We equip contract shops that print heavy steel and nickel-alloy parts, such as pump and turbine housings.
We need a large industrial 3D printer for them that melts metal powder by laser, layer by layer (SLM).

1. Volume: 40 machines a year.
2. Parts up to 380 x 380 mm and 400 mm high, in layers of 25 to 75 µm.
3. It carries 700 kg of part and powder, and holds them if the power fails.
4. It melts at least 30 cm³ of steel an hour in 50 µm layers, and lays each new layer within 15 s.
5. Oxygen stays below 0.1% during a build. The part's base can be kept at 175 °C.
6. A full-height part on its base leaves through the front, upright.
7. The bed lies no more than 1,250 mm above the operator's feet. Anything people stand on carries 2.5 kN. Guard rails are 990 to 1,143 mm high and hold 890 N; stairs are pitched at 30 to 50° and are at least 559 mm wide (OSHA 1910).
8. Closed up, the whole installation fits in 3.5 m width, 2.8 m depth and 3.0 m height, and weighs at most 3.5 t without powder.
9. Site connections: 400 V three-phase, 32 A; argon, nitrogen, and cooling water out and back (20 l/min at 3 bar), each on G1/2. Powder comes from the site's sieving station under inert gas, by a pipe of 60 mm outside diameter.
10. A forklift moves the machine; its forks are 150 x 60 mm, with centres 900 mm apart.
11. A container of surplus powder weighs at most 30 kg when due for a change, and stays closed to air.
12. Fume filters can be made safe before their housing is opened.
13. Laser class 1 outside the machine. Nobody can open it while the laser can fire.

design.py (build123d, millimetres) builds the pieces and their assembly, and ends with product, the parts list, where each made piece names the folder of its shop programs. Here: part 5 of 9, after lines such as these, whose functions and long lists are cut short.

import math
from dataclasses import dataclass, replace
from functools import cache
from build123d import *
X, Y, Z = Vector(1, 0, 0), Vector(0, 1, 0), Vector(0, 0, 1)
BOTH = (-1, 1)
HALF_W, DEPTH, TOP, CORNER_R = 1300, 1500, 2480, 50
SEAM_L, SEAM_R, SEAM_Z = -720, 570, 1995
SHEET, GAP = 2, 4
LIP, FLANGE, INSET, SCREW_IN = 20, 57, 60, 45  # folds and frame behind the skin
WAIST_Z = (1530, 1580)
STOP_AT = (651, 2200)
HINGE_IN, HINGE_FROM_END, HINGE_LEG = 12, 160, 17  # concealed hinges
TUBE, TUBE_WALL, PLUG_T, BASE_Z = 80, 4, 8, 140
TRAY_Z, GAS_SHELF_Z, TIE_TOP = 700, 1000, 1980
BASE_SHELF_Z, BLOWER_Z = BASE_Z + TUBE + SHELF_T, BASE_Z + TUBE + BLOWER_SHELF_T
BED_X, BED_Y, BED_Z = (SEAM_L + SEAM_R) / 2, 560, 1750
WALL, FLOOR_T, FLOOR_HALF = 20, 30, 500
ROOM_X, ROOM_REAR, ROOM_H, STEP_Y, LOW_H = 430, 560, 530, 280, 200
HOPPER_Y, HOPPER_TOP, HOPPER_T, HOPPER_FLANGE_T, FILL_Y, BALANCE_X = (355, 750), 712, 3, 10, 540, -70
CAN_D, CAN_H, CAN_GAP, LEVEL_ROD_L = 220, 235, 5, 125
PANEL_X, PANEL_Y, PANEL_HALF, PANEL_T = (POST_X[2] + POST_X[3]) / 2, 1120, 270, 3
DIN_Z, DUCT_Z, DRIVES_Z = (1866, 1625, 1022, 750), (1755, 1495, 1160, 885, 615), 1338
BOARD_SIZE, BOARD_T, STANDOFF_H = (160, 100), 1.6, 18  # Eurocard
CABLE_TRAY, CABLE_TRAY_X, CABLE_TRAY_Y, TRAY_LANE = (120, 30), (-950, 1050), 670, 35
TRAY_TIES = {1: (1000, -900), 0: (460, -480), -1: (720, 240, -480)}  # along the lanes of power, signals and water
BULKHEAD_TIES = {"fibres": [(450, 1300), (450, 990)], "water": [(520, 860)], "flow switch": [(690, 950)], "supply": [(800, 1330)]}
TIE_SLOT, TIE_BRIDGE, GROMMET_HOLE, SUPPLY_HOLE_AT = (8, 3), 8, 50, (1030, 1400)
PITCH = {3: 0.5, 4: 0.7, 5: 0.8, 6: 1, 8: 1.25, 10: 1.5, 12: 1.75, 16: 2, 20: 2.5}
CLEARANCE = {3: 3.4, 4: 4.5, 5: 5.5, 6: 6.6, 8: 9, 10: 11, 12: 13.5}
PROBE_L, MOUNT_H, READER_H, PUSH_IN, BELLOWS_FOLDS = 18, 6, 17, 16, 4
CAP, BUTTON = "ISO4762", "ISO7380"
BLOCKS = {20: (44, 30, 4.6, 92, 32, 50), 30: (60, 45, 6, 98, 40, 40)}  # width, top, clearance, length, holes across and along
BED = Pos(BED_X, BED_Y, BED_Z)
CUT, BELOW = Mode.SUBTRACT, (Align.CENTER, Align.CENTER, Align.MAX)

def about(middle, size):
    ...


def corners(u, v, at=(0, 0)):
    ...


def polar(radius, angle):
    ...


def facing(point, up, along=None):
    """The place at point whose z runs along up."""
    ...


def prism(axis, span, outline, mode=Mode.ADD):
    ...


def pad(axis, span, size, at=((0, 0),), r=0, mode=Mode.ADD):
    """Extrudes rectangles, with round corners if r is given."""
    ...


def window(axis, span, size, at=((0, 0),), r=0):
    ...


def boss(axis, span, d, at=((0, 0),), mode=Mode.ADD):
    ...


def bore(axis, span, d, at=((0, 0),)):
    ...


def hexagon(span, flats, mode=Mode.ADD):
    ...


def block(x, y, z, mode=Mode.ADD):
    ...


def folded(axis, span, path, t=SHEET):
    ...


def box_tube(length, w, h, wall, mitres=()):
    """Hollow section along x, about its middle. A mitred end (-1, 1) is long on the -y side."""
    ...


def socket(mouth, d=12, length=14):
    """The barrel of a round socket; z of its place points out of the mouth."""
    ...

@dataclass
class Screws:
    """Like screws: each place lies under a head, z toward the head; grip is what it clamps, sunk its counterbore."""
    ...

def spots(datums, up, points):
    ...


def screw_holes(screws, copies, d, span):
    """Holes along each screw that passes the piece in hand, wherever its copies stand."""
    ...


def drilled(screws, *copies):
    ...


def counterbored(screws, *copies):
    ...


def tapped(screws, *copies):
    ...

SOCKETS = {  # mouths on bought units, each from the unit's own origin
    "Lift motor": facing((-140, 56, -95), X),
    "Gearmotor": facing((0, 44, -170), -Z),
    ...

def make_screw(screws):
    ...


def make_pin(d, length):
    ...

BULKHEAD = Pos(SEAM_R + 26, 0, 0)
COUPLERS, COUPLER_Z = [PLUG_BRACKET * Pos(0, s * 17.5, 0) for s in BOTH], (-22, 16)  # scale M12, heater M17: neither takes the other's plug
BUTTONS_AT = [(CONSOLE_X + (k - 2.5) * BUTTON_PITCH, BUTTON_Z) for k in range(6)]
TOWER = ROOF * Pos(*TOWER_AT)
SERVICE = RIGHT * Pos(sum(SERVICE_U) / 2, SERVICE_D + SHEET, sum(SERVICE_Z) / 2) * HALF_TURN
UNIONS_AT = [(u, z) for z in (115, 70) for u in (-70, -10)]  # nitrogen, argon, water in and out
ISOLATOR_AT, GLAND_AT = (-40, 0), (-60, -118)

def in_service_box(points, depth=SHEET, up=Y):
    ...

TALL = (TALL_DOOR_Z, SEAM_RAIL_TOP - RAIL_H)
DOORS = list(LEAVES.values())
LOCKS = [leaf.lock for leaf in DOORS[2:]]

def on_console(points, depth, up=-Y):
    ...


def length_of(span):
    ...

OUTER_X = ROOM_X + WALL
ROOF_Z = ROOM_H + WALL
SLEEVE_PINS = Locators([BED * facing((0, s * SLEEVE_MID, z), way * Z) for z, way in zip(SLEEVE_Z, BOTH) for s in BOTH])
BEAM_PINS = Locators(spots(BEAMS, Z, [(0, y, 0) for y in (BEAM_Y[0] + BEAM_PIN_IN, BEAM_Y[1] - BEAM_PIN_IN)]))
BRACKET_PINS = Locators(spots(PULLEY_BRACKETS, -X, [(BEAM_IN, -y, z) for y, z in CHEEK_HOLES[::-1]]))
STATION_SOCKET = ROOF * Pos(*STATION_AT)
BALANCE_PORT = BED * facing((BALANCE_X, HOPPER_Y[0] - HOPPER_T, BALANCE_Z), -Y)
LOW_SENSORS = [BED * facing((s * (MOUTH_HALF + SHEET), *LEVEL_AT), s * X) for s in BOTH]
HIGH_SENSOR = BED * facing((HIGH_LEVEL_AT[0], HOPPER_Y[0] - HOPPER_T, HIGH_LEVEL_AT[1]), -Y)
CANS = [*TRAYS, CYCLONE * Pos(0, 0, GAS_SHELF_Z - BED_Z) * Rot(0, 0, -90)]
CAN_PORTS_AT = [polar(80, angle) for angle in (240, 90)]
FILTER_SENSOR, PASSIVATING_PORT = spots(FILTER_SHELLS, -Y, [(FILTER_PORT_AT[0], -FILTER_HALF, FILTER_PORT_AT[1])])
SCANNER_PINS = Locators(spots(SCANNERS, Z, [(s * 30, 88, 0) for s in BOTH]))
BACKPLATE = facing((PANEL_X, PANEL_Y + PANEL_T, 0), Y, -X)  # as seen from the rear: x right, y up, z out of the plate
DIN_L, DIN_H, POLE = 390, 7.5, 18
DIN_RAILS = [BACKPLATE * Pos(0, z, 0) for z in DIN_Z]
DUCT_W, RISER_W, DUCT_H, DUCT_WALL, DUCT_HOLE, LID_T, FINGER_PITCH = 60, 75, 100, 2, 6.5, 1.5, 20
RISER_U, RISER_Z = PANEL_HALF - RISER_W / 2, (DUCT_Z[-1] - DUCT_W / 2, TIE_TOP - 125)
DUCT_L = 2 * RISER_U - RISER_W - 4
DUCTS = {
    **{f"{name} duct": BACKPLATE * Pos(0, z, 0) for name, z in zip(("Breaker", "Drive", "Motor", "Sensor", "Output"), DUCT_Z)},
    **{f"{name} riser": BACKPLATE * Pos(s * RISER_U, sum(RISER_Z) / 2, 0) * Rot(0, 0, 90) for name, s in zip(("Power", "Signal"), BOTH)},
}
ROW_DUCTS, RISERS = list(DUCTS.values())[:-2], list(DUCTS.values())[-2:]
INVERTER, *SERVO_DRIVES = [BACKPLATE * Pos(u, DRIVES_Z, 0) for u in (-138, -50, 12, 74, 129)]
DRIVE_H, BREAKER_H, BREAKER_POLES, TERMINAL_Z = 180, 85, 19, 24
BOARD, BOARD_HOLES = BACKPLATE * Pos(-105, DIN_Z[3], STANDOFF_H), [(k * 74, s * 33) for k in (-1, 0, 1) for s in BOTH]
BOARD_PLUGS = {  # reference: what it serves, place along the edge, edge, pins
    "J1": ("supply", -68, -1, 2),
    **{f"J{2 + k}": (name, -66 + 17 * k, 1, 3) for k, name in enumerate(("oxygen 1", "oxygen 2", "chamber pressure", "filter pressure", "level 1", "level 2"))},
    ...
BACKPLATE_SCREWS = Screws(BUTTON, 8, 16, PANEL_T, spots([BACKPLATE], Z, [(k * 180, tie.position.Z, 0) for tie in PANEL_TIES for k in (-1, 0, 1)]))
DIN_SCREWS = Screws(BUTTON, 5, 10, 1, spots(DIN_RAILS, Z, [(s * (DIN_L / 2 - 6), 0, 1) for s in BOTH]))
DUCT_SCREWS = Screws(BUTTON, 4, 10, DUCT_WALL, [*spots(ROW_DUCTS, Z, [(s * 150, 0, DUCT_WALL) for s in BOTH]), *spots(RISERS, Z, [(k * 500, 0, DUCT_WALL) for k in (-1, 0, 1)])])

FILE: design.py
DRIVE_SCREWS = Screws(BUTTON, 4, 10, 4, spots([*SERVO_DRIVES, INVERTER], Z, [(0, s * (DRIVE_H / 2 + 9), 4) for s in BOTH]))
BOARD_SCREWS = Screws(CAP, 3, 10, BOARD_T, spots([BOARD], Z, [(*at, BOARD_T) for at in BOARD_HOLES]))
STANDOFFS = Screws(CAP, 3, 6, 0, spots([BOARD], Z, [(*at, -STANDOFF_H) for at in BOARD_HOLES]))
GUARD_IN = 35
GUARD_SWITCHES = [facing((BED_X + s * 185, y, z), -Z, inward) for y, z, inward in ((GUARD_IN, WAIST_Z[0], Y), (DEPTH - GUARD_IN, TALL[1], -Y)) for s in BOTH]  # all four doors of the lift's bay
GUARD_SWITCH_SCREWS = Screws(CAP, 4, 16, 10, spots(GUARD_SWITCHES, Z, [(6, s * 30, 10) for s in BOTH]), sunk=15)
EARTH_STUDS = {
    "Panel tie-2": facing((PANEL_X, PANEL_Y - 18, TIE_TOP), Z),
    "Chamber right wall-1": BED * facing((OUTER_X, STEP_Y + 10, 130), X, Z),
    "Frame post-8": DOORS[6].hinges[0] * facing((0, INSET - HINGE_IN, 222), -Y, -Z),
    "Electrics door-1": DOORS[6].hinges[0] * facing((60, SHEET - HINGE_IN, 30), Y, Z),
    "Service box-1": SERVICE * facing((0, 0, GLAND_AT[1]), -Y, Z),
}
RING_T = 1.2
# The backplate is the back of a dust-tight switch cabinet, whose edges press into a gasket on the electrics door.
# Room air comes in by the door's mat and leaves by the filter fan; a trunk shuts in the isolator and the site cable.
CABINET, CABINET_HALF, CABINET_Z = Pos(PANEL_X, 0, 0), PANEL_HALF + 2 * SHEET, (540, 1970)
CABINET_SEAL, CABINET_SQUEEZE, CABINET_STEP_Y, LINTEL_Z = 10, 3, 1260, 1887
CABINET_Y = (PANEL_Y + PANEL_T, DEPTH - SHEET - CABINET_SEAL + CABINET_SQUEEZE)
ROOF_ENTRIES, FLOOR_ENTRIES = [(s * RISER_U, CABINET_Y[0] + 40) for s in BOTH], [(s * 240, CABINET_Y[0] + 32) for s in BOTH]
GROMMETS = [*spots([CABINET], Z, [(*at, CABINET_Z[1] - SHEET / 2) for at in ROOF_ENTRIES]), *spots([CABINET], -Z, [(*at, CABINET_Z[0] + SHEET / 2) for at in FLOOR_ENTRIES]),
            BULKHEAD * facing((PANEL_T / 2, *SUPPLY_HOLE_AT), X)]
FILTER_FAN_AT, FILTER_FAN_HOLE = (-145, 1350), 124
TRUNK, TRUNK_WALL, TRUNK_AT, TRUNK_SEAL_T, TRUNK_GAP = (120, 200), 3, (1285, 1555), 6, 4
TRUNK_L = SERVICE.position.X - PANEL_X - CABINET_HALF - TRUNK_GAP


def on_din(row, first, count=1, pitch=0):
    return [DIN_RAILS[row] * Pos(first + k * pitch, 0, 0) for k in range(count)]


def make_backplate():
    with BuildPart() as plate:
        block(about(0, 2 * CABINET_HALF), CABINET_Z, (-PANEL_T, 0))
        drilled(BACKPLATE_SCREWS, BACKPLATE)
        for screws in (DIN_SCREWS, DUCT_SCREWS, DRIVE_SCREWS, STANDOFFS):
            tapped(screws, BACKPLATE)
    return plate.part


def under_the_lintel(x):
    block(x, (CABINET_STEP_Y, CABINET_Y[1]), (LINTEL_Z, CABINET_Z[1]), CUT)


def trunk_size(more):
    return [side - TRUNK_WALL + more for side in TRUNK]


def make_cabinet_shell():
    x, (floor, top) = (CABINET_HALF - SHEET, CABINET_HALF), CABINET_Z
    with BuildPart() as shell:  # floor and right wall
        folded("y", CABINET_Y, [(-x[0], floor), (x[1], floor), (x[1], top)])
        under_the_lintel(x)
        window("x", x, trunk_size(-CABINET_SEAL), [TRUNK_AT], r=3)
        bore("z", (floor, floor + SHEET), GROMMET_HOLE, FLOOR_ENTRIES)
    return shell.part


def make_cabinet_wall():
    x = (-CABINET_HALF, SHEET - CABINET_HALF)
    with BuildPart() as wall:
        block(x, CABINET_Y, CABINET_Z)
        under_the_lintel(x)
    return wall.part


def make_cabinet_roof():
    (back, edge), top = CABINET_Y, CABINET_Z[1]
    with BuildPart() as roof:  # it steps down under the door's lock
        folded("x", about(0, 2 * (CABINET_HALF - SHEET)), [(edge, LINTEL_Z), (CABINET_STEP_Y, LINTEL_Z), (CABINET_STEP_Y, top), (back, top)])
        bore("z", (top - SHEET, top), GROMMET_HOLE, ROOF_ENTRIES)
        window("z", (LINTEL_Z - SHEET, LINTEL_Z), (FILTER_FAN_HOLE,) * 2, [FILTER_FAN_AT], r=2)
    return roof.part


def make_cabinet_gasket():
    y, z = (DEPTH - SHEET - CABINET_SEAL, DEPTH - SHEET), (CABINET_Z[0] - 4, LINTEL_Z + 4)
    size, at = (2 * CABINET_HALF + 3, length_of(z)), [(0, sum(z) / 2)]
    with BuildPart() as gasket:
        pad("y", y, size, at, r=2)
        window("y", y, [side - 2 * CABINET_SEAL for side in size], at, r=2)
    return gasket.part


def make_mains_trunk():
    with BuildPart() as trunk:  # what drips from the water unions runs off outside it
        box_tube(TRUNK_L, *TRUNK, TRUNK_WALL)
    return trunk.part


def make_trunk_gasket():
    with BuildPart() as gasket:
        pad("x", (0, TRUNK_SEAL_T), trunk_size(CABINET_SEAL), r=9)
        window("x", (0, TRUNK_SEAL_T), trunk_size(-CABINET_SEAL), r=3)
    return gasket.part


def make_filter_fan():
    half = FILTER_FAN_HOLE / 2
    with BuildPart() as fan:  # a grille over a mat, and the fan behind it; its inside is not drawn
        pad("z", (0, 20), (148, 148), r=6)
        window("z", (16, 20), (124, 8), [(0, k * 16) for k in range(-3, 4)])
        pad("z", (-60, 0), (FILTER_FAN_HOLE,) * 2, r=3)
        window("z", (-60, 0), (FILTER_FAN_HOLE - 3,) * 2, r=1.5)
        boss("z", (-60, 0), 48)
        for s in BOTH:  # barbs
            prism("y", (-15, 15), [(s * half, -SHEET), (s * (half + 0.6), -SHEET), (s * half, -SHEET - 5)])
    return fan.part


def make_interface_board():
    with BuildPart() as board:
        pad("z", (0, BOARD_T), BOARD_SIZE, r=2)
        bore("z", (0, BOARD_T), 3.2, BOARD_HOLES)
    return board.part


def make_board_standoff():
    with BuildPart() as standoff:
        hexagon((0, STANDOFF_H), 5.5)
        boss("z", (-STANDOFFS.length, 0), STANDOFFS.d)
        bore("z", (STANDOFF_H - 10, STANDOFF_H), BOARD_SCREWS.d)
    return standoff.part


def make_guard_switch():
    with BuildPart() as switch:
        pad("z", (0, 25), (25, 76), r=3)
        socket(SOCKETS["Guard switch"], 8)
        counterbored(GUARD_SWITCH_SCREWS, GUARD_SWITCHES[0])
    return switch.part


def make_guard_target():
    with BuildPart() as target:
        pad("z", (0, 15), (50, 18), r=3)
    return target.part


def make_din_rail():
    half = [(13.5, 0), (13.5, DIN_H - 1), (17.5, DIN_H - 1), (17.5, DIN_H), (12.5, DIN_H), (12.5, 1)]
    with BuildPart() as rail:  # EN 60715, 35 x 7.5
        prism("x", about(0, DIN_L), half + [(-y, z) for y, z in half[::-1]])
        drilled(DIN_SCREWS, DIN_RAILS[0])
    return rail.part


def make_din_device(width, height, depth):
    """A housing whose foot hooks behind the rail's lips, with a terminal shoulder above and below."""
    shoulder = 0.65 * depth
    half = [(17.5, DIN_H), (17.5, DIN_H - 1), (16, DIN_H - 1), (16, 3), (height / 2, 3), (height / 2, shoulder), (height / 2 - 16, shoulder), (height / 2 - 16, depth)]
    ways = max(1, int(width // 15))
    with BuildPart() as device:
        prism("x", about(0, width), half + [(-y, z) for y, z in half[::-1]])
        bore("z", (shoulder - 6, shoulder), 5, [((k - (ways - 1) / 2) * width / ways, s * (height / 2 - 8)) for k in range(ways) for s in BOTH])
    return device.part


def make_breaker(poles):
    with BuildPart() as breaker:
        add(make_din_device(poles * POLE - 0.5, BREAKER_H, 76))
        pad("z", (76, 86), (poles * POLE - 8, 8), [(0, 8)], r=2)  # toggle
        window("y", (BREAKER_H / 2 - 12, BREAKER_H / 2), (4, 1.5), [((k - (poles - 1) / 2) * POLE, TERMINAL_Z) for k in range(poles)])
    return breaker.part


def make_comb_busbar():
    with BuildPart() as comb:  # takes L1, L2, L3 and N from the main breaker to the others
        pad("y", (BREAKER_H / 2 + 1, BREAKER_H / 2 + 21), (BREAKER_POLES * POLE, 18), [(0, TERMINAL_Z)])
        pad("y", (BREAKER_H / 2 - 11, BREAKER_H / 2 + 1), (4, 1.5), [((k - (BREAKER_POLES - 1) / 2) * POLE, TERMINAL_Z) for k in range(BREAKER_POLES)])
    return comb.part


def make_duct(*names):
    length, width = (length_of(RISER_Z), RISER_W) if DUCTS[names[0]] in RISERS else (DUCT_L, DUCT_W)
    count = int(length / 2 - 10) // FINGER_PITCH
    with BuildPart() as duct:
        block(about(0, length), about(0, width), (0, DUCT_H))
        block(about(0, length), about(0, width - 2 * DUCT_WALL), (DUCT_WALL, DUCT_H), CUT)
        window("x", about(0, length), (2, 2), [(s * width / 2, DUCT_H - 5) for s in BOTH])  # for the lid
        window("y", about(0, width), (8, DUCT_H), [(k * FINGER_PITCH, DUCT_H / 2 + 10) for k in range(-count, count + 1)])
        window("z", (10, DUCT_H), (FINGER_PITCH - 2, width / 2), [((k + 0.5) * FINGER_PITCH, side * width / 2) for k, side in broken_fingers(names)])
        screw_holes(DUCT_SCREWS, [DUCTS[names[0]]], DUCT_HOLE, (-DUCT_WALL, 0))
    return duct.part


def make_duct_lid(length, width):
    half = [(0, 0), (0, -4), (-1, -4), (0, -6), (LID_T, -6), (LID_T, LID_T)]
    with BuildPart() as lid:
        prism("x", about(0, length), [(s * (width / 2 + y), DUCT_H + z) for s in (1, -1) for y, z in half[::s]])
    return lid.part


def make_drive_unit(width, depth):
    with BuildPart() as drive:
        pad("z", (0, 4), (width, DRIVE_H + 36), r=3)
        pad("z", (4, depth), (width, DRIVE_H), r=3)
        window("z", (depth - 1, depth), (width - 16, 36), [(0, 55)], r=2)  # display
        bore("z", (0, 4), CLEARANCE[5], [(0, s * (DRIVE_H / 2 + 9)) for s in BOTH])
    return drive.part


# ================================================================ argon and water
MEDIA = BULKHEAD * facing((0, 410, 1330), -X, -Y)  # as seen through the right front door: x right, y up, z out of the bulkhead
REGULATOR, PURGE_VALVE = MEDIA * Pos(-80, 60, 0), MEDIA * Pos(80, 60, 0)
MANIFOLDS = [MEDIA * Pos(x, y, 0) for x, y in ((90, -90), (-70, -190))]  # flow, return
MEDIA_FOOT, MEDIA_PORT_Z, SHUTTLE_Z, PORT_L, VALVE_BODY_L, MANIFOLD_L = 5, 28, 50, 22, 50, 120
OUTLETS = [facing((k * 40, -38, MEDIA_PORT_Z), -Y) for k in (-1, 0, 1)]
BENCH_OUTLET = Pos(40, 0, MEDIA_PORT_Z + 43)
MEDIA_SCREWS = Screws(BUTTON, 5, 10, MEDIA_FOOT, spots([REGULATOR, PURGE_VALVE, *MANIFOLDS], Z, [(s * 26, s * 26, MEDIA_FOOT) for s in BOTH]))


def media_body(length, ends):
    """A body on a foot, with push-in ports for 12 mm hose at its ends."""
    pad("z", (0, MEDIA_FOOT), (80, 68), r=5)
    block(about(0, length), (-18, 18), (MEDIA_FOOT, 2 * MEDIA_PORT_Z - MEDIA_FOOT))
    for end in ends:
        boss("x", (0, end * (length / 2 + PORT_L)), 20, [(0, MEDIA_PORT_Z)])
        bore("x", (end * (length / 2 + PORT_L - PUSH_IN), end * (length / 2 + PORT_L)), 12, [(0, MEDIA_PORT_Z)])
    drilled(MEDIA_SCREWS, REGULATOR)


def make_argon_regulator():
    at = [(0, MEDIA_PORT_Z)]
    with BuildPart() as regulator:
        media_body(VALVE_BODY_L, BOTH)
        boss("y", (18, 70), 34, at)  # knob
        boss("y", (-90, -18), 40, at)  # filter bowl
        boss("z", (MEDIA_PORT_Z, 68), 30)  # gauge
        boss("x", (0, -VALVE_BODY_L / 2 - PORT_L), 20, [(0, SHUTTLE_Z)])  # second inlet
        for start, d in ((16, 8), (VALVE_BODY_L / 2 + PORT_L - PUSH_IN, 12)):
            bore("x", (-start, -VALVE_BODY_L / 2 - PORT_L), d, [(0, SHUTTLE_Z)])
        bore("z", (MEDIA_PORT_Z, SHUTTLE_Z), 7, [(-20, 0)])
        bore("x", about(0, VALVE_BODY_L + 2 * PORT_L), 8, at)
    return regulator.part


def make_purge_valve():
    with BuildPart() as valve:
        media_body(VALVE_BODY_L, BOTH)
        pad("y", (18, 64), (32, 36), [(0, MEDIA_PORT_Z)], r=4)  # coil
        block((-14, 14), (28, 56), (MEDIA_PORT_Z, 74))
        socket(SOCKETS["Purge valve"])
        bore("x", about(0, VALVE_BODY_L + 2 * PORT_L), 8, [(0, MEDIA_PORT_Z)])
    return valve.part


def make_water_manifold():
    with BuildPart() as manifold:
        media_body(MANIFOLD_L, [-1])
        with Locations(*OUTLETS, BENCH_OUTLET):
            Cylinder(7, 20, align=BELOW)
            Cylinder(4, PUSH_IN, align=BELOW, mode=CUT)
            Cylinder(3, 41, align=BELOW, mode=CUT)
        bore("x", (-MANIFOLD_L / 2 - PORT_L, MANIFOLD_L / 2 - 10), 8, [(0, MEDIA_PORT_Z)])
    return manifold.part


def make_return_manifold():
    with BuildPart() as manifold:  # with a flow switch, which opens when the chiller stops
        add(make_water_manifold())
        boss("z", (2 * MEDIA_PORT_Z - MEDIA_FOOT, 80), 28, [(-32, 0)])
        socket(SOCKETS["Return manifold"])
    return manifold.part


# ================================================================ assembly
PLACED, COPIES, FASTENERS, PINS, SCREW_TRAVEL = {}, {}, {}, {}, {}
LOCATED = {"Sleeve": SLEEVE_PINS, "Beam": BEAM_PINS, "Scanner": SCANNER_PINS, "Bracket": BRACKET_PINS}
PANEL_NUTS = {
    "Tower nut": spots([TOWER], -Z, [(0, 0, -SHEET)]),
    "Coupler nut": spots(COUPLERS, -Z, [(0, 0, -PANEL_T)]),
    "Union nut": in_service_box(UNIONS_AT, 0, -Y),
    "Lock nut": spots(LOCKS, -Z, [(0, 0, -SHEET)]),
    "Button nut": on_console([*BUTTONS_AT, STOP_AT], SHEET, Y),
    "Sensor nut": spots([*LOW_SENSORS, FILTER_SENSOR, PASSIVATING_PORT], -Z, [(0, 0, -SHEET)]) + spots([BALANCE_PORT, HIGH_SENSOR], -Z, [(0, 0, -HOPPER_T)]),
    "Can nut": spots(CANS, -Z, [(*at, CAN_H - SHEET) for at in CAN_PORTS_AT]),
    "Station nut": spots([STATION_SOCKET], -Z, [(0, 0, -SHEET)]),
}


def put(name, piece, *places):
    PLACED[name], COPIES[name] = (piece, places), [f"{name}-{k}" for k in range(1, len(places) + 1)]
    return [place * piece for place in places]


def shared(name, piece, uses):
    """One standard part in several uses; a use is called on as if it were a piece."""
    children, copies = put(name, piece, *[place for places in uses.values() for place in places]), iter(COPIES[name])
    COPIES.update({use: [next(copies) for _ in places] for use, places in uses.items()})
    return children


def screwed(name, uses):
    uses = uses if isinstance(uses, dict) else {name: uses}
    FASTENERS[name] = next(iter(uses.values()))
    children = shared(name, make_screw(FASTENERS[name]), {use: screws.places for use, screws in uses.items()})
    SCREW_TRAVEL.update({copy: screws.length + screws.sunk + 2 for use, screws in uses.items() for copy in COPIES[use]})
    return children


def dowelled(name, uses):
    kind = PINS[name] = next(iter(uses.values()))
    return shared(name, make_pin(kind.d, kind.length), {use: moved(dowels.places, -kind.length / 2) for use, dowels in uses.items()})


def moved(places, z):
    return [place * Pos(0, 0, z) for place in places]


def each(*names):
    """The copies of pieces; a name that ends in a number, or in two as "Pin-3..6", stands for those copies."""
    copies = []
    for name in names:
        piece, numbers = (name, f"1..{len(COPIES[name])}") if name in COPIES else name.rsplit("-", 1)
        numbers = [int(n) for n in numbers.split("..")]
        copies += COPIES[piece][numbers[0] - 1 : numbers[-1]]
    return copies


def place_of(copy):
    piece, number = copy.rsplit("-", 1)
    return PLACED[piece][1][int(number) - 1]


def own(copy, way):
    """A direction of the piece, as this copy stands."""
    place = place_of(copy)
    return tuple(round(c, 5) + 0.0 for c in (place * Pos(way)).position - place.position)


@cache
def limits(copy):
    box = PLACED[copy.rsplit("-", 1)[0]][0].moved(place_of(copy)).bounding_box()
    return tuple(box.min), tuple(box.max)


def joined(kind, these, those):
    """A join wherever one of these copies meets one of those."""
    def meet(a, b):
        return all(low < high + 0.3 for one, other in ((a, b), (b, a)) for low, high in zip(limits(one)[0], limits(other)[1]))
    return [[*pair, kind] for pair in sorted({tuple(sorted((a, b))) for a in each(*these) for b in each(*those) if a != b and meet(a, b)})]


def welded(these, those):
    return joined("weld", these, those)


def made(material, finish, *names):
    return {name: {"folder": name.lower().replace(" ", "_"), "material": material, "finish": finish} for name in names}


def bought(what, material, finish, grams, *threads):
    return {"bought": what, "material": material, "finish": finish, "grams": grams, **({"threads": list(threads)} if threads else {})}


def thread(male, d, z, pitch=None, at=(0, 0)):
    return {"male": male, "d": d, "pitch": pitch or PITCH[d], "from": [*at, z[0]], "to": [*at, z[1]]}


def block_threads(size, screws):
    _, top, _, _, holes_across, holes_along = BLOCKS[size]
    return [thread(False, screws.d, (top, top - screws.length + screws.grip - 1), at=at) for at in corners(holes_along / 2, holes_across / 2)]


def first(*names):
    return [{"put": each(*names)}]


def fit(way, travel, *names):
    """A step for each name, all from one side."""
    return [{"put": each(name), "from": way, "travel": travel} for name in names]


def fit_own(way, travel, *names):
    """The same, along a direction of the piece itself."""
    steps = []
    for name in names:
        sides = {}
        for copy in each(name):
            sides.setdefault(own(copy, way), []).append(copy)
        steps += [{"put": copies, "from": side, "travel": travel} for side, copies in sides.items()]
    return steps


def screw_in(*names):
    return [step for name in names for step in fit_own(Z, SCREW_TRAVEL[each(name)[0]], name)]


def lead_in(name, *path):
    return [{"put": each(name), "path": list(path)}]


def unit(name, steps, *path):
    """Built aside, then brought in along path, which is given from its place outward."""
    return [{"group": name, "steps": steps}, {"put": [f"@{name}"], "path": list(path)}]


def hinge(name, copy, way=Z, on="frame", **more):
    """A hinge about an axis of that copy; the body has the joint's name."""
    return {"name": name, "type": "hinge", "on": on, "moves": name, "at": place_of(copy).position, "axis": own(copy, way), **more}


def stop(joint, at, *between):
    return {"joint": joint, "at": at, "between": between}


def fits(size, datum, *points):
    """Seats of one piece, each given by a point on its skin."""
    return {"general": "ISO 2768-mK", "datums": [datum], "features": [{"at": at, "size": size, "ra": 0.8} for at in points]}


# ================================================================ wiring
PLUG_L = {"M8": 30, "M12": 40, "M17": 52, "D-sub": 34, "RJ45": 22, "USB-A": 24, "C19": 52, "pluggable": 10, "ring": 11, "ferrule": 5}
WIRE_D = {"0.25": 1.4, "0.5": 2.1, "1": 2.6, "1.5": 3, "2.5": 3.6, "6": 4.8}
SENSOR_CORES, DIN_CORES = ("brown", "blue", "black", "white"), ("white", "brown", "green", "yellow", "grey", "pink", "blue", "red")
PHASES, EARTH = ("brown", "black", "grey"), "green-yellow"
CABLES = {  # kind, diameter, cores
    "site": ("5x6 cable", 18.5, (*PHASES, "blue", EARTH)),
    "mains": ("3x2.5 cable", 8.3, ("brown", "blue", EARTH)),
    "heater": ("7x1.5 screened silicone flex cable", 9.4, ("brown", "blue", EARTH, *[f"{colour} 0.25 mm2" for colour in ("green", "white", "yellow", "red")])),  # two screened pairs of type K wire
    "motor": ("4x1.5 screened cable", 8.5, (*PHASES, EARTH)),
    "servo": ("8x0.75 screened servo cable", 10, (*PHASES, EARTH, "red", "blue", "white 0.25 mm2", "violet 0.25 mm2")),
    "signal": ("8x0.25 screened robot cable", 6.8, DIN_CORES),
    "scale": ("6x0.14 screened robot cable", 4.5, DIN_CORES),
    "analogue": ("3x0.25 screened cable", 4.6, SENSOR_CORES),
    "sensor": ("4x0.25 cable", 4.5, SENSOR_CORES),
    "load": ("2x0.5 cable", 4.8, SENSOR_CORES),
    "computer": ("2x1 cable", 5.8, SENSOR_CORES),
    "console": ("8x0.25 cable", 5.8, DIN_CORES),
    "thermocouple": ("2x0.25 twisted thermocouple cable", 3.6, ("green", "white")),
    "network": ("Cat6", 5.5, ()),
    "USB": ("USB cable", 3.5, ()),
    "fibre": ("armoured fibre", 7, ()),
    "hose 8": ("PU hose 8x6", 8, ()),
    "hose 12": ("PU hose 12x9", 12, ()),
}
TIE_MOUNTS = []  # the copy that each is bonded to, and its place
DUCT_COPIES = dict(zip([*DUCTS, "Cable tray"], [*[f"Row duct-{k + 1}" for k in range(len(DUCT_Z))], "Riser duct-1", "Riser duct-2", "Cable tray-1"]))
TOP_FACE, UNDERSIDE = 1, -1
SIGNAL_Z, LONE_LANE_Z, RISER_LANE_Z, LOW_DEVICE, TAP_PITCH, STIFF_REACH, STRAIGHT = 56, 32, 40, 80, 25, 50, 22
TRAY_LANE_Z = BASE_Z + TUBE + 15
ROOF_TOP, LOW_ROOF_TOP, ROOF_MEMBER_Z = BED_Z + ROOF_Z, BED_Z + LOW_H + WALL, TOP - SHEET - TUBE


def axis_of(place, way=Z):
    return (place * Pos(way)).position - place.position


def numbers(vector):
    return [round(c, 3) + 0.0 for c in vector]


def through(grommet, *levels):
    return [(GROMMETS[grommet] * Pos(0, 0, z)).position for z in levels]


def slack_length(points, first_way, last_way):
    """The length of a cable that bends evenly through points."""
    chords = [b - a for a, b in zip(points, points[1:])]
    ways = [first_way, *[(a.normalized() + b.normalized()).normalized() for a, b in zip(chords, chords[1:])], last_way]
    length = 0
    for start, chord, leaves, arrives in zip(points, chords, ways, ways[1:]):
        handle = chord.length / (1.5 + 0.75 * max(0, (leaves + arrives).dot(chord.normalized())))
        length += Edge.make_bezier(start, start + leaves * handle, start + chord - arrives * handle, start + chord).length
    return math.ceil(1.003 * length)


def eased(start, corner, end):
    """Four points round the widest bend that a square corner has room for."""
    back, ahead = (start - corner).normalized(), (end - corner).normalized()
    radius = min((start - corner).length - STRAIGHT / 4, (end - corner).length - STRAIGHT)
    spokes = [polar(radius / math.cos(math.pi / 16), 22.5 * (k + 0.5)) for k in range(4)]
    return [corner + back * (radius - v) + ahead * (radius - u) for u, v in spokes]

class Harness:
    """Ends and holds, the runs between them, and what they carry."""

    def __init__(self, name, after):
        self.name, self.after = name, after
        self.ends, self.holds, self.places, self.lanes, self.runs, self.wires, self.cables = {}, {}, {}, {}, [], [], []

    def end(self, name, copy, by, mouth=None, **words):
        """mouth: on the piece; if left out, its socket, or the top of its axis."""
        if copy:
            copy = words["on"] = each(copy)[0]
            piece = copy.rsplit("-", 1)[0]
            mouth = place_of(copy) * (mouth or SOCKETS.get(piece) or Pos(0, 0, PLACED[piece][0].bounding_box().max.Z))
        if by == "fitting":  # a hose is threaded bare, cut and pushed in
            mouth, words["fitted_in_place"] = mouth * Pos(0, 0, -PUSH_IN), True
        words |= {"keyed": "label"} if PLUG_L.get(by.split()[0], 0) > 20 or "pluggable" in by else {}
        self.ends[name] = {"by": by, "at": numbers(mouth.position), "along" if by == "strip" else "out": numbers(axis_of(mouth)), "row": numbers(axis_of(mouth, X)), **words}
        self.places[name] = mouth * Pos(0, 0, PLUG_L.get(by.split()[0], 0))
        return name

    def earth(self, name, k):
        return self.end(name, f"Earth stud-{k}", "ring M6", facing((0, 0, 0.8), X, Z))

    def hold(self, place, **words):
        name = f"h{len(self.holds) + 1}"
        self.holds[name], self.places[name] = words, place
        return name

    def tie(self, host, up, along, *points):
        """Bonds a tie mount to the host at each point; gives their holds."""
        holds = []
        for point in points:
            TIE_MOUNTS.append((host, facing(point, up, along)))
            holds.append(self.hold(facing(Vector(point) + up * MOUNT_H, along, up), tie=f"Tie mount-{len(TIE_MOUNTS)}"))
        return holds if len(holds) > 1 else holds[0]

    def slotted(self, sheet, up, along, point):
        """A tie through two slots in a sheet."""
        return self.hold(facing(Vector(point) + up * 0.5, along, up), tie=sheet)

    def on_bulkhead(self, line, up, along):
        return [self.slotted("Bulkhead-1", up, along, (BULKHEAD.position.X + PANEL_T * (up == X), *at)) for at in BULKHEAD_TIES[line]]

    def tap(self, duct, point, along):
        """A breakout from the straight bundle in a duct or tray."""
        taps, station = self.lanes.setdefault(duct, {}), round(Vector(point).dot(along))
        return taps.get(station) or taps.setdefault(station, self.hold(facing(point, along)))

    def in_tray(self, x, lane):
        y = CABLE_TRAY_Y + TRAY_LANE * lane
        if x in TRAY_TIES[lane] and x not in self.lanes.setdefault("Cable tray", {}):
            self.lanes["Cable tray"][x] = self.slotted("Cable tray-1", Z, X, (x, y, BASE_Z + TUBE + SHEET))
        return self.tap("Cable tray", (x, y, TRAY_LANE_Z), X)

    def run(self, *via, **words):
        """Ends and holds by name, and the points that the fitter leads it through."""
        stops = [k for k, item in enumerate(via) if isinstance(item, str)]
        self.runs += [(via[a], [Vector(p) for p in via[a + 1 : b]], via[b], words) for a, b in zip(stops, stops[1:])]

    def wire(self, net, size, amps, *pins):
        """From pin to pin in turn."""
        self.wires += [[net, a, b, size.replace(" ", " mm2 ", 1), amps] for a, b in zip(pins, pins[1:])]

    def cable(self, kind, start, end, nets=(), amps=0.1, pins=None, far_pins=None):
        """Its cores take the pins in turn, unless these are given; amps may be given core by core."""
        text, d, colours = CABLES[kind]
        in_turn, amps = range(1, len(nets) + 1), [*amps, *[0.1] * len(nets)] if isinstance(amps, tuple) else [amps] * len(nets)
        cores = [[net, str(a), str(b), colour, load] for net, a, b, colour, load in zip(nets, pins or in_turn, far_pins or in_turn, colours, amps)]
        self.cables.append({"kind": text, "d": d, "from": start, "to": end, **({"cores": cores} if cores else {})})

    def passing(self, runs):
        """The diameters of all that passes each end and hold."""
        ways = {runs[0][0]: [runs[0][0]]}
        for _ in runs:
            ways |= {far: [*ways[near], far] for a, _, b, _ in runs for near, far in ((a, b), (b, a)) if near in ways and far not in ways}
        lines = [(a.split(".")[0], b.split(".")[0], WIRE_D[size.split()[0]]) for _, a, b, size, _ in self.wires] + [(c["from"], c["to"], c["d"]) for c in self.cables]
        sizes = {name: [] for name in ways}
        for a, b, d in lines:
            for name in {*ways[a]} ^ {*ways[b]} | {[name for name in ways[a] if name in ways[b]][-1]}:
                sizes[name].append(d)
        return sizes

    def words(self):
        runs = list(self.runs)
        for duct, taps in self.lanes.items():
            names = [taps[station] for station in sorted(taps)]
            runs += [(a, [], b, {"in": DUCT_COPIES[duct]}) for a, b in zip(names, names[1:])]
        for name in (name for name, words in self.holds.items() if not words):  # where nothing branches, two runs are one
            pair = [run for run in runs if name in (run[0], run[2])]
            if len(pair) == 2:
                (_, back, a, one), (_, ahead, b, other) = [run if run[0] == name else (name, run[1][::-1], run[0], run[3]) for run in pair]
                runs = [run for run in runs if run not in pair] + [(a, back[::-1] + ahead, b, one if a in self.ends or ahead and b not in self.ends else other)]
        sizes, places, laid = self.passing(runs), dict(self.places), []
        for name in (name for name, words in self.holds.items() if "tie" in words):
            places[name] *= Pos(max(1.2 * math.hypot(*sizes[name]), sum(sorted(sizes[name])[-2:])) / 2, 0, 0)

        def leaving(name, toward):
            way = axis_of(places[name])
            return -way if "out" not in self.ends.get(name, ()) and way.dot(toward - places[name].position) < 0 else way

        for a, points, b, words in runs:
            path, words = [places[a].position, *points, places[b].position], dict(words)
            by_hand = "in" in words or "dressed" in words
            if "in" in words and len(points) == 1:
                path[1:2] = eased(*path)
            if not words and min(len(sizes[a]), len(sizes[b])) > 2:
                words["cover"] = "ties"
            length = words.pop("length", 0) or (0 if by_hand else slack_length(path, leaving(a, path[1]), -leaving(b, path[-2])))
            laid.append({"via": [a, length, *map(numbers, path[1:-1]), b], **words})
        holds = {name: {**words, "at": numbers(places[name].position), "along": numbers(axis_of(places[name]))} for name, words in self.holds.items() if name in sizes}
        return {"name": self.name, "after": each(self.after)[-1], "ends": self.ends, "holds": holds, "runs": laid, "wires": self.wires, "cables": self.cables}


class PanelHarness(Harness):
    """A harness that rises in one side duct of the backplate and branches into the rows."""

    def __init__(self, name, side, depths, turn):
        super().__init__(name, "Earth nut-3")
        self.side, self.riser, self.depths, self.turn, self.gaps = side, f"{name} riser", depths, turn, []

    def in_riser(self, z):
        return self.tap(self.riser, (BACKPLATE * Pos(self.side * RISER_U, z, RISER_LANE_Z)).position, Z)

    def in_row(self, row, u):
        """The breakout that lies next to u, toward the riser."""
        duct, start = list(DUCTS)[row], RISER_U - self.turn

        def point(distance):
            return (DUCTS[duct] * Pos(self.side * distance, 0, self.depths[row])).position

        if duct not in self.lanes:
            self.run(self.in_riser(DUCT_Z[row] + self.turn), point(RISER_U), self.tap(duct, point(start), X), **{"in": DUCT_COPIES[self.riser]})
            self.gaps += [(self.riser, point(RISER_U - RISER_W / 2) + Z * z) for z in range(-20, 50, 10)]
        return self.tap(duct, point(start - TAP_PITCH * max(0, (start - self.side * u) // TAP_PITCH)), X)

    def drop(self, name, reach):
        """Leads an end into the duct that it faces; reach is the room that its bend takes."""
        u, z, depth = (BACKPLATE.inverse() * self.places[name]).position
        row = min(range(len(DUCT_Z)), key=lambda k: abs(DUCT_Z[k] - z))
        duct, lane, way = list(DUCTS)[row], self.depths[row], math.copysign(1, z - DUCT_Z[row])
        steps = [(0, lane)] + [(35, lane), (70, depth)] * (abs(depth - lane) > 10)
        self.run(self.in_row(row, u + self.side * reach), *[(DUCTS[duct] * Pos(u, way * v, w)).position for v, w in steps], name,
                 **({"in": DUCT_COPIES[duct]} if reach >= STIFF_REACH else {"dressed": True}))
        self.gaps += [(duct, (DUCTS[duct] * Pos(u + self.side * shift, way * DUCT_W / 2, 0)).position) for shift in (-4, reach / 10, reach / 5)]

    def terminal(self, name, copy, face, u=0, by="ferrule", reach=20, **words):
        """An end on the top or underside of a device on the backplate."""
        z, box = place_of(each(copy)[0]).position.Z, PLACED[each(copy)[0].rsplit("-", 1)[0]][0].bounding_box()
        half, row = min(box.max.Y, DRIVE_H / 2), sum(level > z for level in DUCT_Z) - (face == TOP_FACE)
        depth = self.depths[row] if box.max.Z > LOW_DEVICE else TERMINAL_Z
        self.drop(self.end(name, copy, by, facing((u, face * half, depth), face * Y, X if by == "ferrule" else Z), **words), reach)
        return name

    def on_board(self, ref, reach=25):
        _, u, edge, _ = BOARD_PLUGS[ref]
        self.places[ref] = BOARD * facing((u, edge * (BOARD_SIZE[1] / 2 + PLUG_L["pluggable"]), TERMINAL_Z - STANDOFF_H), edge * Y)
        self.ends[ref] = {"board": "Interface board-1", "ref": ref, "out": numbers(edge * Z), "keyed": "label"}
        self.drop(ref, reach)
        return ref


def mains_harnesses():
    lines, colours = ("L1", "L2", "L3", "N", "PE"), CABLES["site"][2]
    site = Harness("Site cable", "Panel screw-26")
    gland = place_of("Cable gland-1")
    site.run(site.end("site", None, "open", gland * facing((0, 0, 54), -Z)), site.hold(gland * Pos(0, 0, 16), by="Cable gland-1"),
             site.end("sheath", None, "strip", gland * facing((0, 0, -22), -Z)), length=38)
    site.cable("site", "site", "sheath", lines, (20, 20, 20, 10, 0))
    site.run("sheath", (1130, 1305, 1490), (1130, 1285, 1586), site.end("Q0", "Isolator", "ferrule", Pos(0, -22, 70), pitch=13), dressed=True, cover="sleeve")
    site.run("sheath", (1100, 1305, 1490), (1040, 1230, 1560), (1040, 1147, 1560), site.end("PE", "Earth bar", "ferrule", facing((-14, -28, TERMINAL_Z), -Y)), dressed=True)
    site.wire("PE", f"6 {EARTH}", 0, "sheath.5", "PE.14")
    feed = Harness("Main feed", "Panel screw-26")
    feed.run(feed.end("Q0", "Isolator", "ferrule", Pos(0, 22, 70), pitch=13), (1125, 1285, 1630), (1020, 1235, 1794), (1020, 1147, 1794),
             feed.end("Q1", "Main breaker", "ferrule", facing((0, -BREAKER_H / 2, TERMINAL_Z), -Y), pitch=POLE), dressed=True, cover="sleeve")
    for k, (net, colour) in enumerate(zip(lines[:4], colours), 1):
        site.wire(net, f"6 {colour}", 20, f"sheath.{k}", f"Q0.{k}")
        feed.wire(f"{net} switched", f"6 {colour}", 20, f"Q0.{k}", f"Q1.{k}")
    strap = Harness("Door earth", "Cam screw")
    strap.run(strap.earth("frame", 3), strap.earth("door", 4), length=235)
    strap.wire("PE", f"6 {EARTH} flex", 0, "frame.1", "door.1")
    bond = Harness("Side earth", "Panel screw-26")
    bond.run(bond.earth("panel", 5), (1235, 1245, 1590), (1075, 1245, 1590), (1053, 1225, 1560), (1053, 1147, 1560),
             bond.end("PE", "Earth bar", "ferrule", facing((-28, -28, TERMINAL_Z), -Y)), dressed=True)
    bond.wire("PE", f"6 {EARTH}", 0, "panel.1", "PE.13")
    return site, feed, strap, bond


LOOP_X = SEAM_L + TUBE / 2  # the piston's lines go down the left cross members
HEATER_NETS, HEATER_AMPS = ("heater L", "heater N", "PE", "TC+", "TC-", "limit TC+", "limit TC-"), (8.7, 8.7, 0)
SCALE_NETS = [f"scale {net}" for net in ("0V", "+5V", "clock+", "clock-", "data+", "data-")]
DOSING_NETS, DOSING_AMPS = [f"dosing {net}" for net in ("U", "V", "W", "earth", "+5V", "0V", "data+", "data-")], (1.5, 1.5, 1.5, 0)
MANIFOLD_NAMES = ("Water manifold", "Return manifold")
UNDER_COUPLER = facing((0, 0, COUPLER_Z[0]), -Z)


def power_harness():
    h = PanelHarness("Power", -1, [TERMINAL_Z] * 3 + [SIGNAL_Z], 85)
    for k in range(1, 7):
        h.terminal(f"F{k}", f"Branch breaker-{k}", UNDERSIDE, pitch=POLE)
    h.terminal("F7", "Blower breaker", UNDERSIDE, pitch=POLE)
    for name, copy in (("K1", "Contactor-1"), ("K2", "Contactor-2"), ("K3", "Heater relay")):
        h.terminal(f"{name} in", copy, TOP_FACE, pitch=14)
        h.terminal(f"{name} out", copy, UNDERSIDE, pitch=14)
    for name, copy, u in (("PE", "Earth bar", 5), ("X1", "Terminal strip-1", -18), ("G1", "Control supply", 0), ("G2", "Scanner supply", 12), ("G3", "Dosing supply", 0),
                          ("T1", "Servo drive-1", 0), ("T2", "Servo drive-2", 0), ("T3", "Servo drive-3", 0), ("T4", "Dosing amplifier", 0), ("T5", "Blower inverter", 20)):
        h.terminal(name, copy, TOP_FACE, u, pitch=6)
    h.terminal("G3 out", "Dosing supply", UNDERSIDE, pitch=6)

    for k, (load, amps) in enumerate((("laser 1", 7.8), ("laser 2", 7.8), ("heater", 8.7)), 1):
        h.wire(f"{load} fused", "2.5 black", amps, f"F{k}.1", f"K1 in.{k}")
        h.wire(f"{load} between", "2.5 black", amps, f"K1 out.{k}", f"K2 in.{k}")
        h.wire(f"{load} L", "2.5 black", amps, "K3 out.1" if load == "heater" else f"K2 out.{k}", f"X1.{3 * k - 2}")
        h.wire(f"{load} N", "2.5 blue", amps, f"F{k}.2", f"X1.{3 * k - 1}")
        h.wire("PE", f"2.5 {EARTH}", 0, f"PE.{k}", f"X1.{3 * k}")
    h.wire("heater safe", "2.5 black", 8.7, "K2 out.3", "K3 in.1")
    for name, amps, *units in (("drives", 8.6, "F4", "T1", "T2", "T3", "G3"), ("control", 1.2, "F5", "G1"), ("scanners", 1.2, "F6", "G2")):
        h.wire(f"{name} L", "2.5 black", amps, *[f"{unit}.1" for unit in units])
        h.wire(f"{name} N", "2.5 blue", amps, *[f"{unit}.2" for unit in units])
    for k in (1, 2, 3):
        h.wire(f"inverter L{k}", "2.5 black", 3.5, f"F7.{k}", f"T5.{k}")
    for k, pin in enumerate(("G1.3", "G2.3", "G3.3", "T1.3", "T2.3", "T3.3", "T5.4", "frame.1", "chamber.1"), 4):
        h.wire("PE", f"{2.5 if k < 11 else 6} {EARTH}", 0, f"PE.{k}", pin)
    h.wire("+48V", "1 red", 2.5, "G3 out.1", "T4.1")
    h.wire("48V return", "1 white", 2.5, "G3 out.2", "T4.2")

    # over the top of the backplate to the chamber
    right, left = h.tie("Panel tie-2", Z, X, (990, 1068, TIE_TOP), (720, 1062, TIE_TOP))
    rear, *ahead = h.tie("Cross member-9", Z, Y, *[(SEAM_R, y, TIE_TOP) for y in (920, 720, 520)])
    h.run(h.in_riser(DUCT_Z[0] + h.turn), *through(1, -20, 20), (1105, 1115, 2060), (1060, 1075, 2025), right, left, rear, *ahead, (555, 360, 1996), (505, 280, 1972),
          h.end("M4", "Feed-through", "M17"))
    h.run(right, (880, 1020, 1960), (780, 1035, 1880), h.end("M2", "Gearmotor-1", "M17"))
    h.run(left, h.end("M3", "Gearmotor-2", "M17"))
    h.run(right, h.earth("frame", 1))
    h.run(rear, (500, 850, 1995), h.earth("chamber", 2))

    # down beside the lasers into the tray
    shelf = h.tie("Laser shelf-1", Z, Y, (1160, 920, BASE_SHELF_Z))
    foot = h.lanes[h.riser][RISER_Z[0]] = h.tie(DUCT_COPIES[h.riser], Y, Z, (PANEL_X + RISER_U, PANEL_Y + PANEL_T + DUCT_WALL, RISER_Z[0] + 30))
    h.run(foot, *through(3, 0), (1140, 1125, 380), shelf, (1130, 750, 275), h.in_tray(1000, 1))
    for k, (x, points) in enumerate(((950, []), (950, [(850, 715, 320)])), 1):
        h.run(h.in_tray(x, 1), *points, h.end(f"laser {k}", f"Fibre laser-{k}", "C19", SOCKETS["mains"]))
        h.cable("mains", h.terminal(f"X1 laser {k}", "Terminal strip-1", UNDERSIDE, 18 * k - 39, reach=70, pitch=6), f"laser {k}",
                (f"laser {k} L", f"laser {k} N", "PE"), (7.8, 7.8, 0))
    h.run(h.in_tray(80, 1), h.end("M1", "Lift motor", "M17"))
    h.run(h.in_tray(-480, 1), (-640, 705, 400), h.end("heater", "Panel coupler", "M17", UNDER_COUPLER))
    h.run(h.in_tray(-900, 1), (-1030, 760, 300), h.end("M5", "Blower", "M17"))
    h.cable("heater", h.terminal("X1 heater", "Terminal strip-1", UNDERSIDE, 27, reach=76, pitch=6), "heater", HEATER_NETS, HEATER_AMPS)
    for k, (motor, amps) in enumerate((("lift", 4), ("recoater", 2), ("feed", 2)), 1):  # only the lift has a brake: that pair is spare in the others
        h.cable("servo", h.terminal(f"T{k} motor", f"Servo drive-{k}", UNDERSIDE, reach=80, pitch=5), f"M{k}",
                [net if net == "PE" else f"{motor} {net}" for net in ("U", "V", "W", "PE", "brake+", "brake-", "encoder+", "encoder-")], (amps, amps, amps, 0, 0.5, 0.5))
    h.cable("signal", h.terminal("T4 motor", "Dosing amplifier", UNDERSIDE, reach=70, pitch=5), "M4", DOSING_NETS, DOSING_AMPS)
    h.cable("motor", h.terminal("T5 motor", "Blower inverter", UNDERSIDE, 44, reach=75, pitch=7), "M5", ("blower U", "blower V", "blower W", "PE"), (3.5, 3.5, 3.5, 0))
    return h


def wire_controls(h):
    """What stays on the backplate: 24 V, safety outputs, fieldbus and scanner supply."""
    drives = {4: "Dosing amplifier", 3: "Servo drive-3", 2: "Servo drive-2", 1: "Servo drive-1", 5: "Blower inverter"}
    for name, copy, face, u, by in (
        ("G1", "Control supply", UNDERSIDE, -10, "ferrule"), ("X2 in", "Terminal strip-2", TOP_FACE, 0, "ferrule"), ("X2", "Terminal strip-2", UNDERSIDE, 10, "ferrule"),
        ("K1", "Contactor-1", TOP_FACE, 0, "ferrule"), ("K3", "Heater relay", TOP_FACE, 0, "ferrule"),
        ("X1", "Terminal strip-1", TOP_FACE, 15, "ferrule"), ("G2", "Scanner supply", TOP_FACE, 0, "ferrule"),
        ("K0", "Safety relay", TOP_FACE, -15, "pluggable 3.81 6"), ("K0 out", "Safety relay", TOP_FACE, 15, "pluggable 3.81 8"),
        ("PLC", "PLC", TOP_FACE, 10, "pluggable 3.81 8"), ("PLC heat", "PLC", TOP_FACE, -20, "pluggable 3.81 2"),
        ("X1 limit", "Terminal strip-1", TOP_FACE, 30, "ferrule"), ("B1 couple", "Temperature limiter", TOP_FACE, 0, "ferrule"), ("B1", "Temperature limiter", UNDERSIDE, 6, "pluggable 3.81 2"),
        *[(f"A{k}", f"Scan controller-{k}", TOP_FACE, -15, "ferrule") for k in (1, 2)],
        *[(f"T{k}", copy, TOP_FACE, 14, "pluggable 3.81 4") for k, copy in drives.items()],
    ):
        h.terminal(name, copy, face, u, by, **({"pitch": 6} if by == "ferrule" else {}))
    for pin, (net, colour) in enumerate((("+24V", "red"), ("GND", "blue")), 1):
        h.wire(net, f"1.5 {colour}", 9, f"G1.{pin}", f"X2 in.{pin}")
        for way, (amps, *units) in enumerate(((3.5, "J1"), (1, "PLC", "K0", "B1"), (1.5, *[f"T{k}" for k in drives])), 3 * pin - 2):
            h.wire(net, f"1 {colour}", amps, f"X2.{way}", *[f"{unit}.{pin}" for unit in units])
    h.on_board("J1")
    h.terminal("K2", "Contactor-2", TOP_FACE, 5, reach=45, pitch=6)
    # The contactors' coils are fed through F8, the limiter's contact, the flow switch and K0: each cuts heater and lasers, whatever the PLC and K3 do.
    # They return straight to the earthed 0 V, so that a fault to the frame blows F8 (EN 60204-1, 9.4.3.1).
    h.terminal("B1 flow", "Temperature limiter", UNDERSIDE, -6, "pluggable 3.81 3", 30)
    for name, copy, face, u in (("F8 in", "Coil fuse", TOP_FACE, 0), ("F8 out", "Coil fuse", UNDERSIDE, 0), ("PE", "Earth bar", UNDERSIDE, 30)):
        h.terminal(name, copy, face, u)
    for net, *pins in (("+24V", "X2 in.3", "F8 in.1"), ("coil fused", "F8 out.1", "B1 flow.3"), ("coil supply", "B1 flow.2", "K0 out.7")):
        h.wire(net, "1 red", 0.5, *pins)
    h.wire("GND", "1 blue", 0.5, "X2 in.4", "K2.2", "K1.2")
    h.wire("GND>PE", f"2.5 {EARTH}", 0, "X2 in.5", "PE.15")
    for net, *pins in (("coil 1", "K0 out.1", "K1.1"), ("coil 2", "K0 out.2", "K2.1"), ("feedback out", "K0 out.5", "K1.3"), ("feedback link", "K1.4", "K2.3"),
                       ("feedback in", "K2.4", "K0 out.6"), ("safe", "K0.3", "PLC.3"), ("reset", "PLC.4", "K0.4"), ("heat+", "PLC.5", "K3.1"), ("heat-", "PLC.6", "K3.2"),
                       ("purge request", "PLC.7", "K0.5"), ("unlock request", "PLC.8", "K0.6"),
                       *[(f"torque off {k}", f"K0 out.{k + 2}", *[f"T{n}.{k + 2}" for n in drives]) for k in (1, 2)]):
        h.wire(net, "0.5 violet", 0.25, *pins)
    for pin, (net, colour) in enumerate((("+15V", "orange"), ("15V common", "white"), ("-15V", "grey")), 1):
        h.wire(net, f"1 {colour}", 6, f"G2.{pin}", f"A1.{pin}", f"A2.{pin}")
    h.cable("thermocouple", "X1", "PLC heat", HEATER_NETS[3:5])
    h.cable("thermocouple", "X1 limit", "B1 couple", HEATER_NETS[5:])
    h.cable("analogue", h.terminal("PLC bus", "PLC", UNDERSIDE, -57, "pluggable 3.81 3", 35), h.on_board("J17", 35), ("BUS_A", "GND", "BUS_B"))
    ports = [h.terminal(f"PLC net {k}", "PLC", UNDERSIDE, 18 * k - 40, "RJ45", 30) for k in range(4)]
    for k in (1, 2):
        h.cable("network", ports[k], h.terminal(f"A{k} net", f"Scan controller-{k}", TOP_FACE, 15, "RJ45", 30))
    for k, copy in drives.items():
        h.cable("network", ports.pop(), h.terminal(f"T{k} in", copy, TOP_FACE, 0, "RJ45", 30))
        ports += [h.terminal(f"T{k} out", copy, TOP_FACE, -15, "RJ45", 30)] if k < len(drives) else []
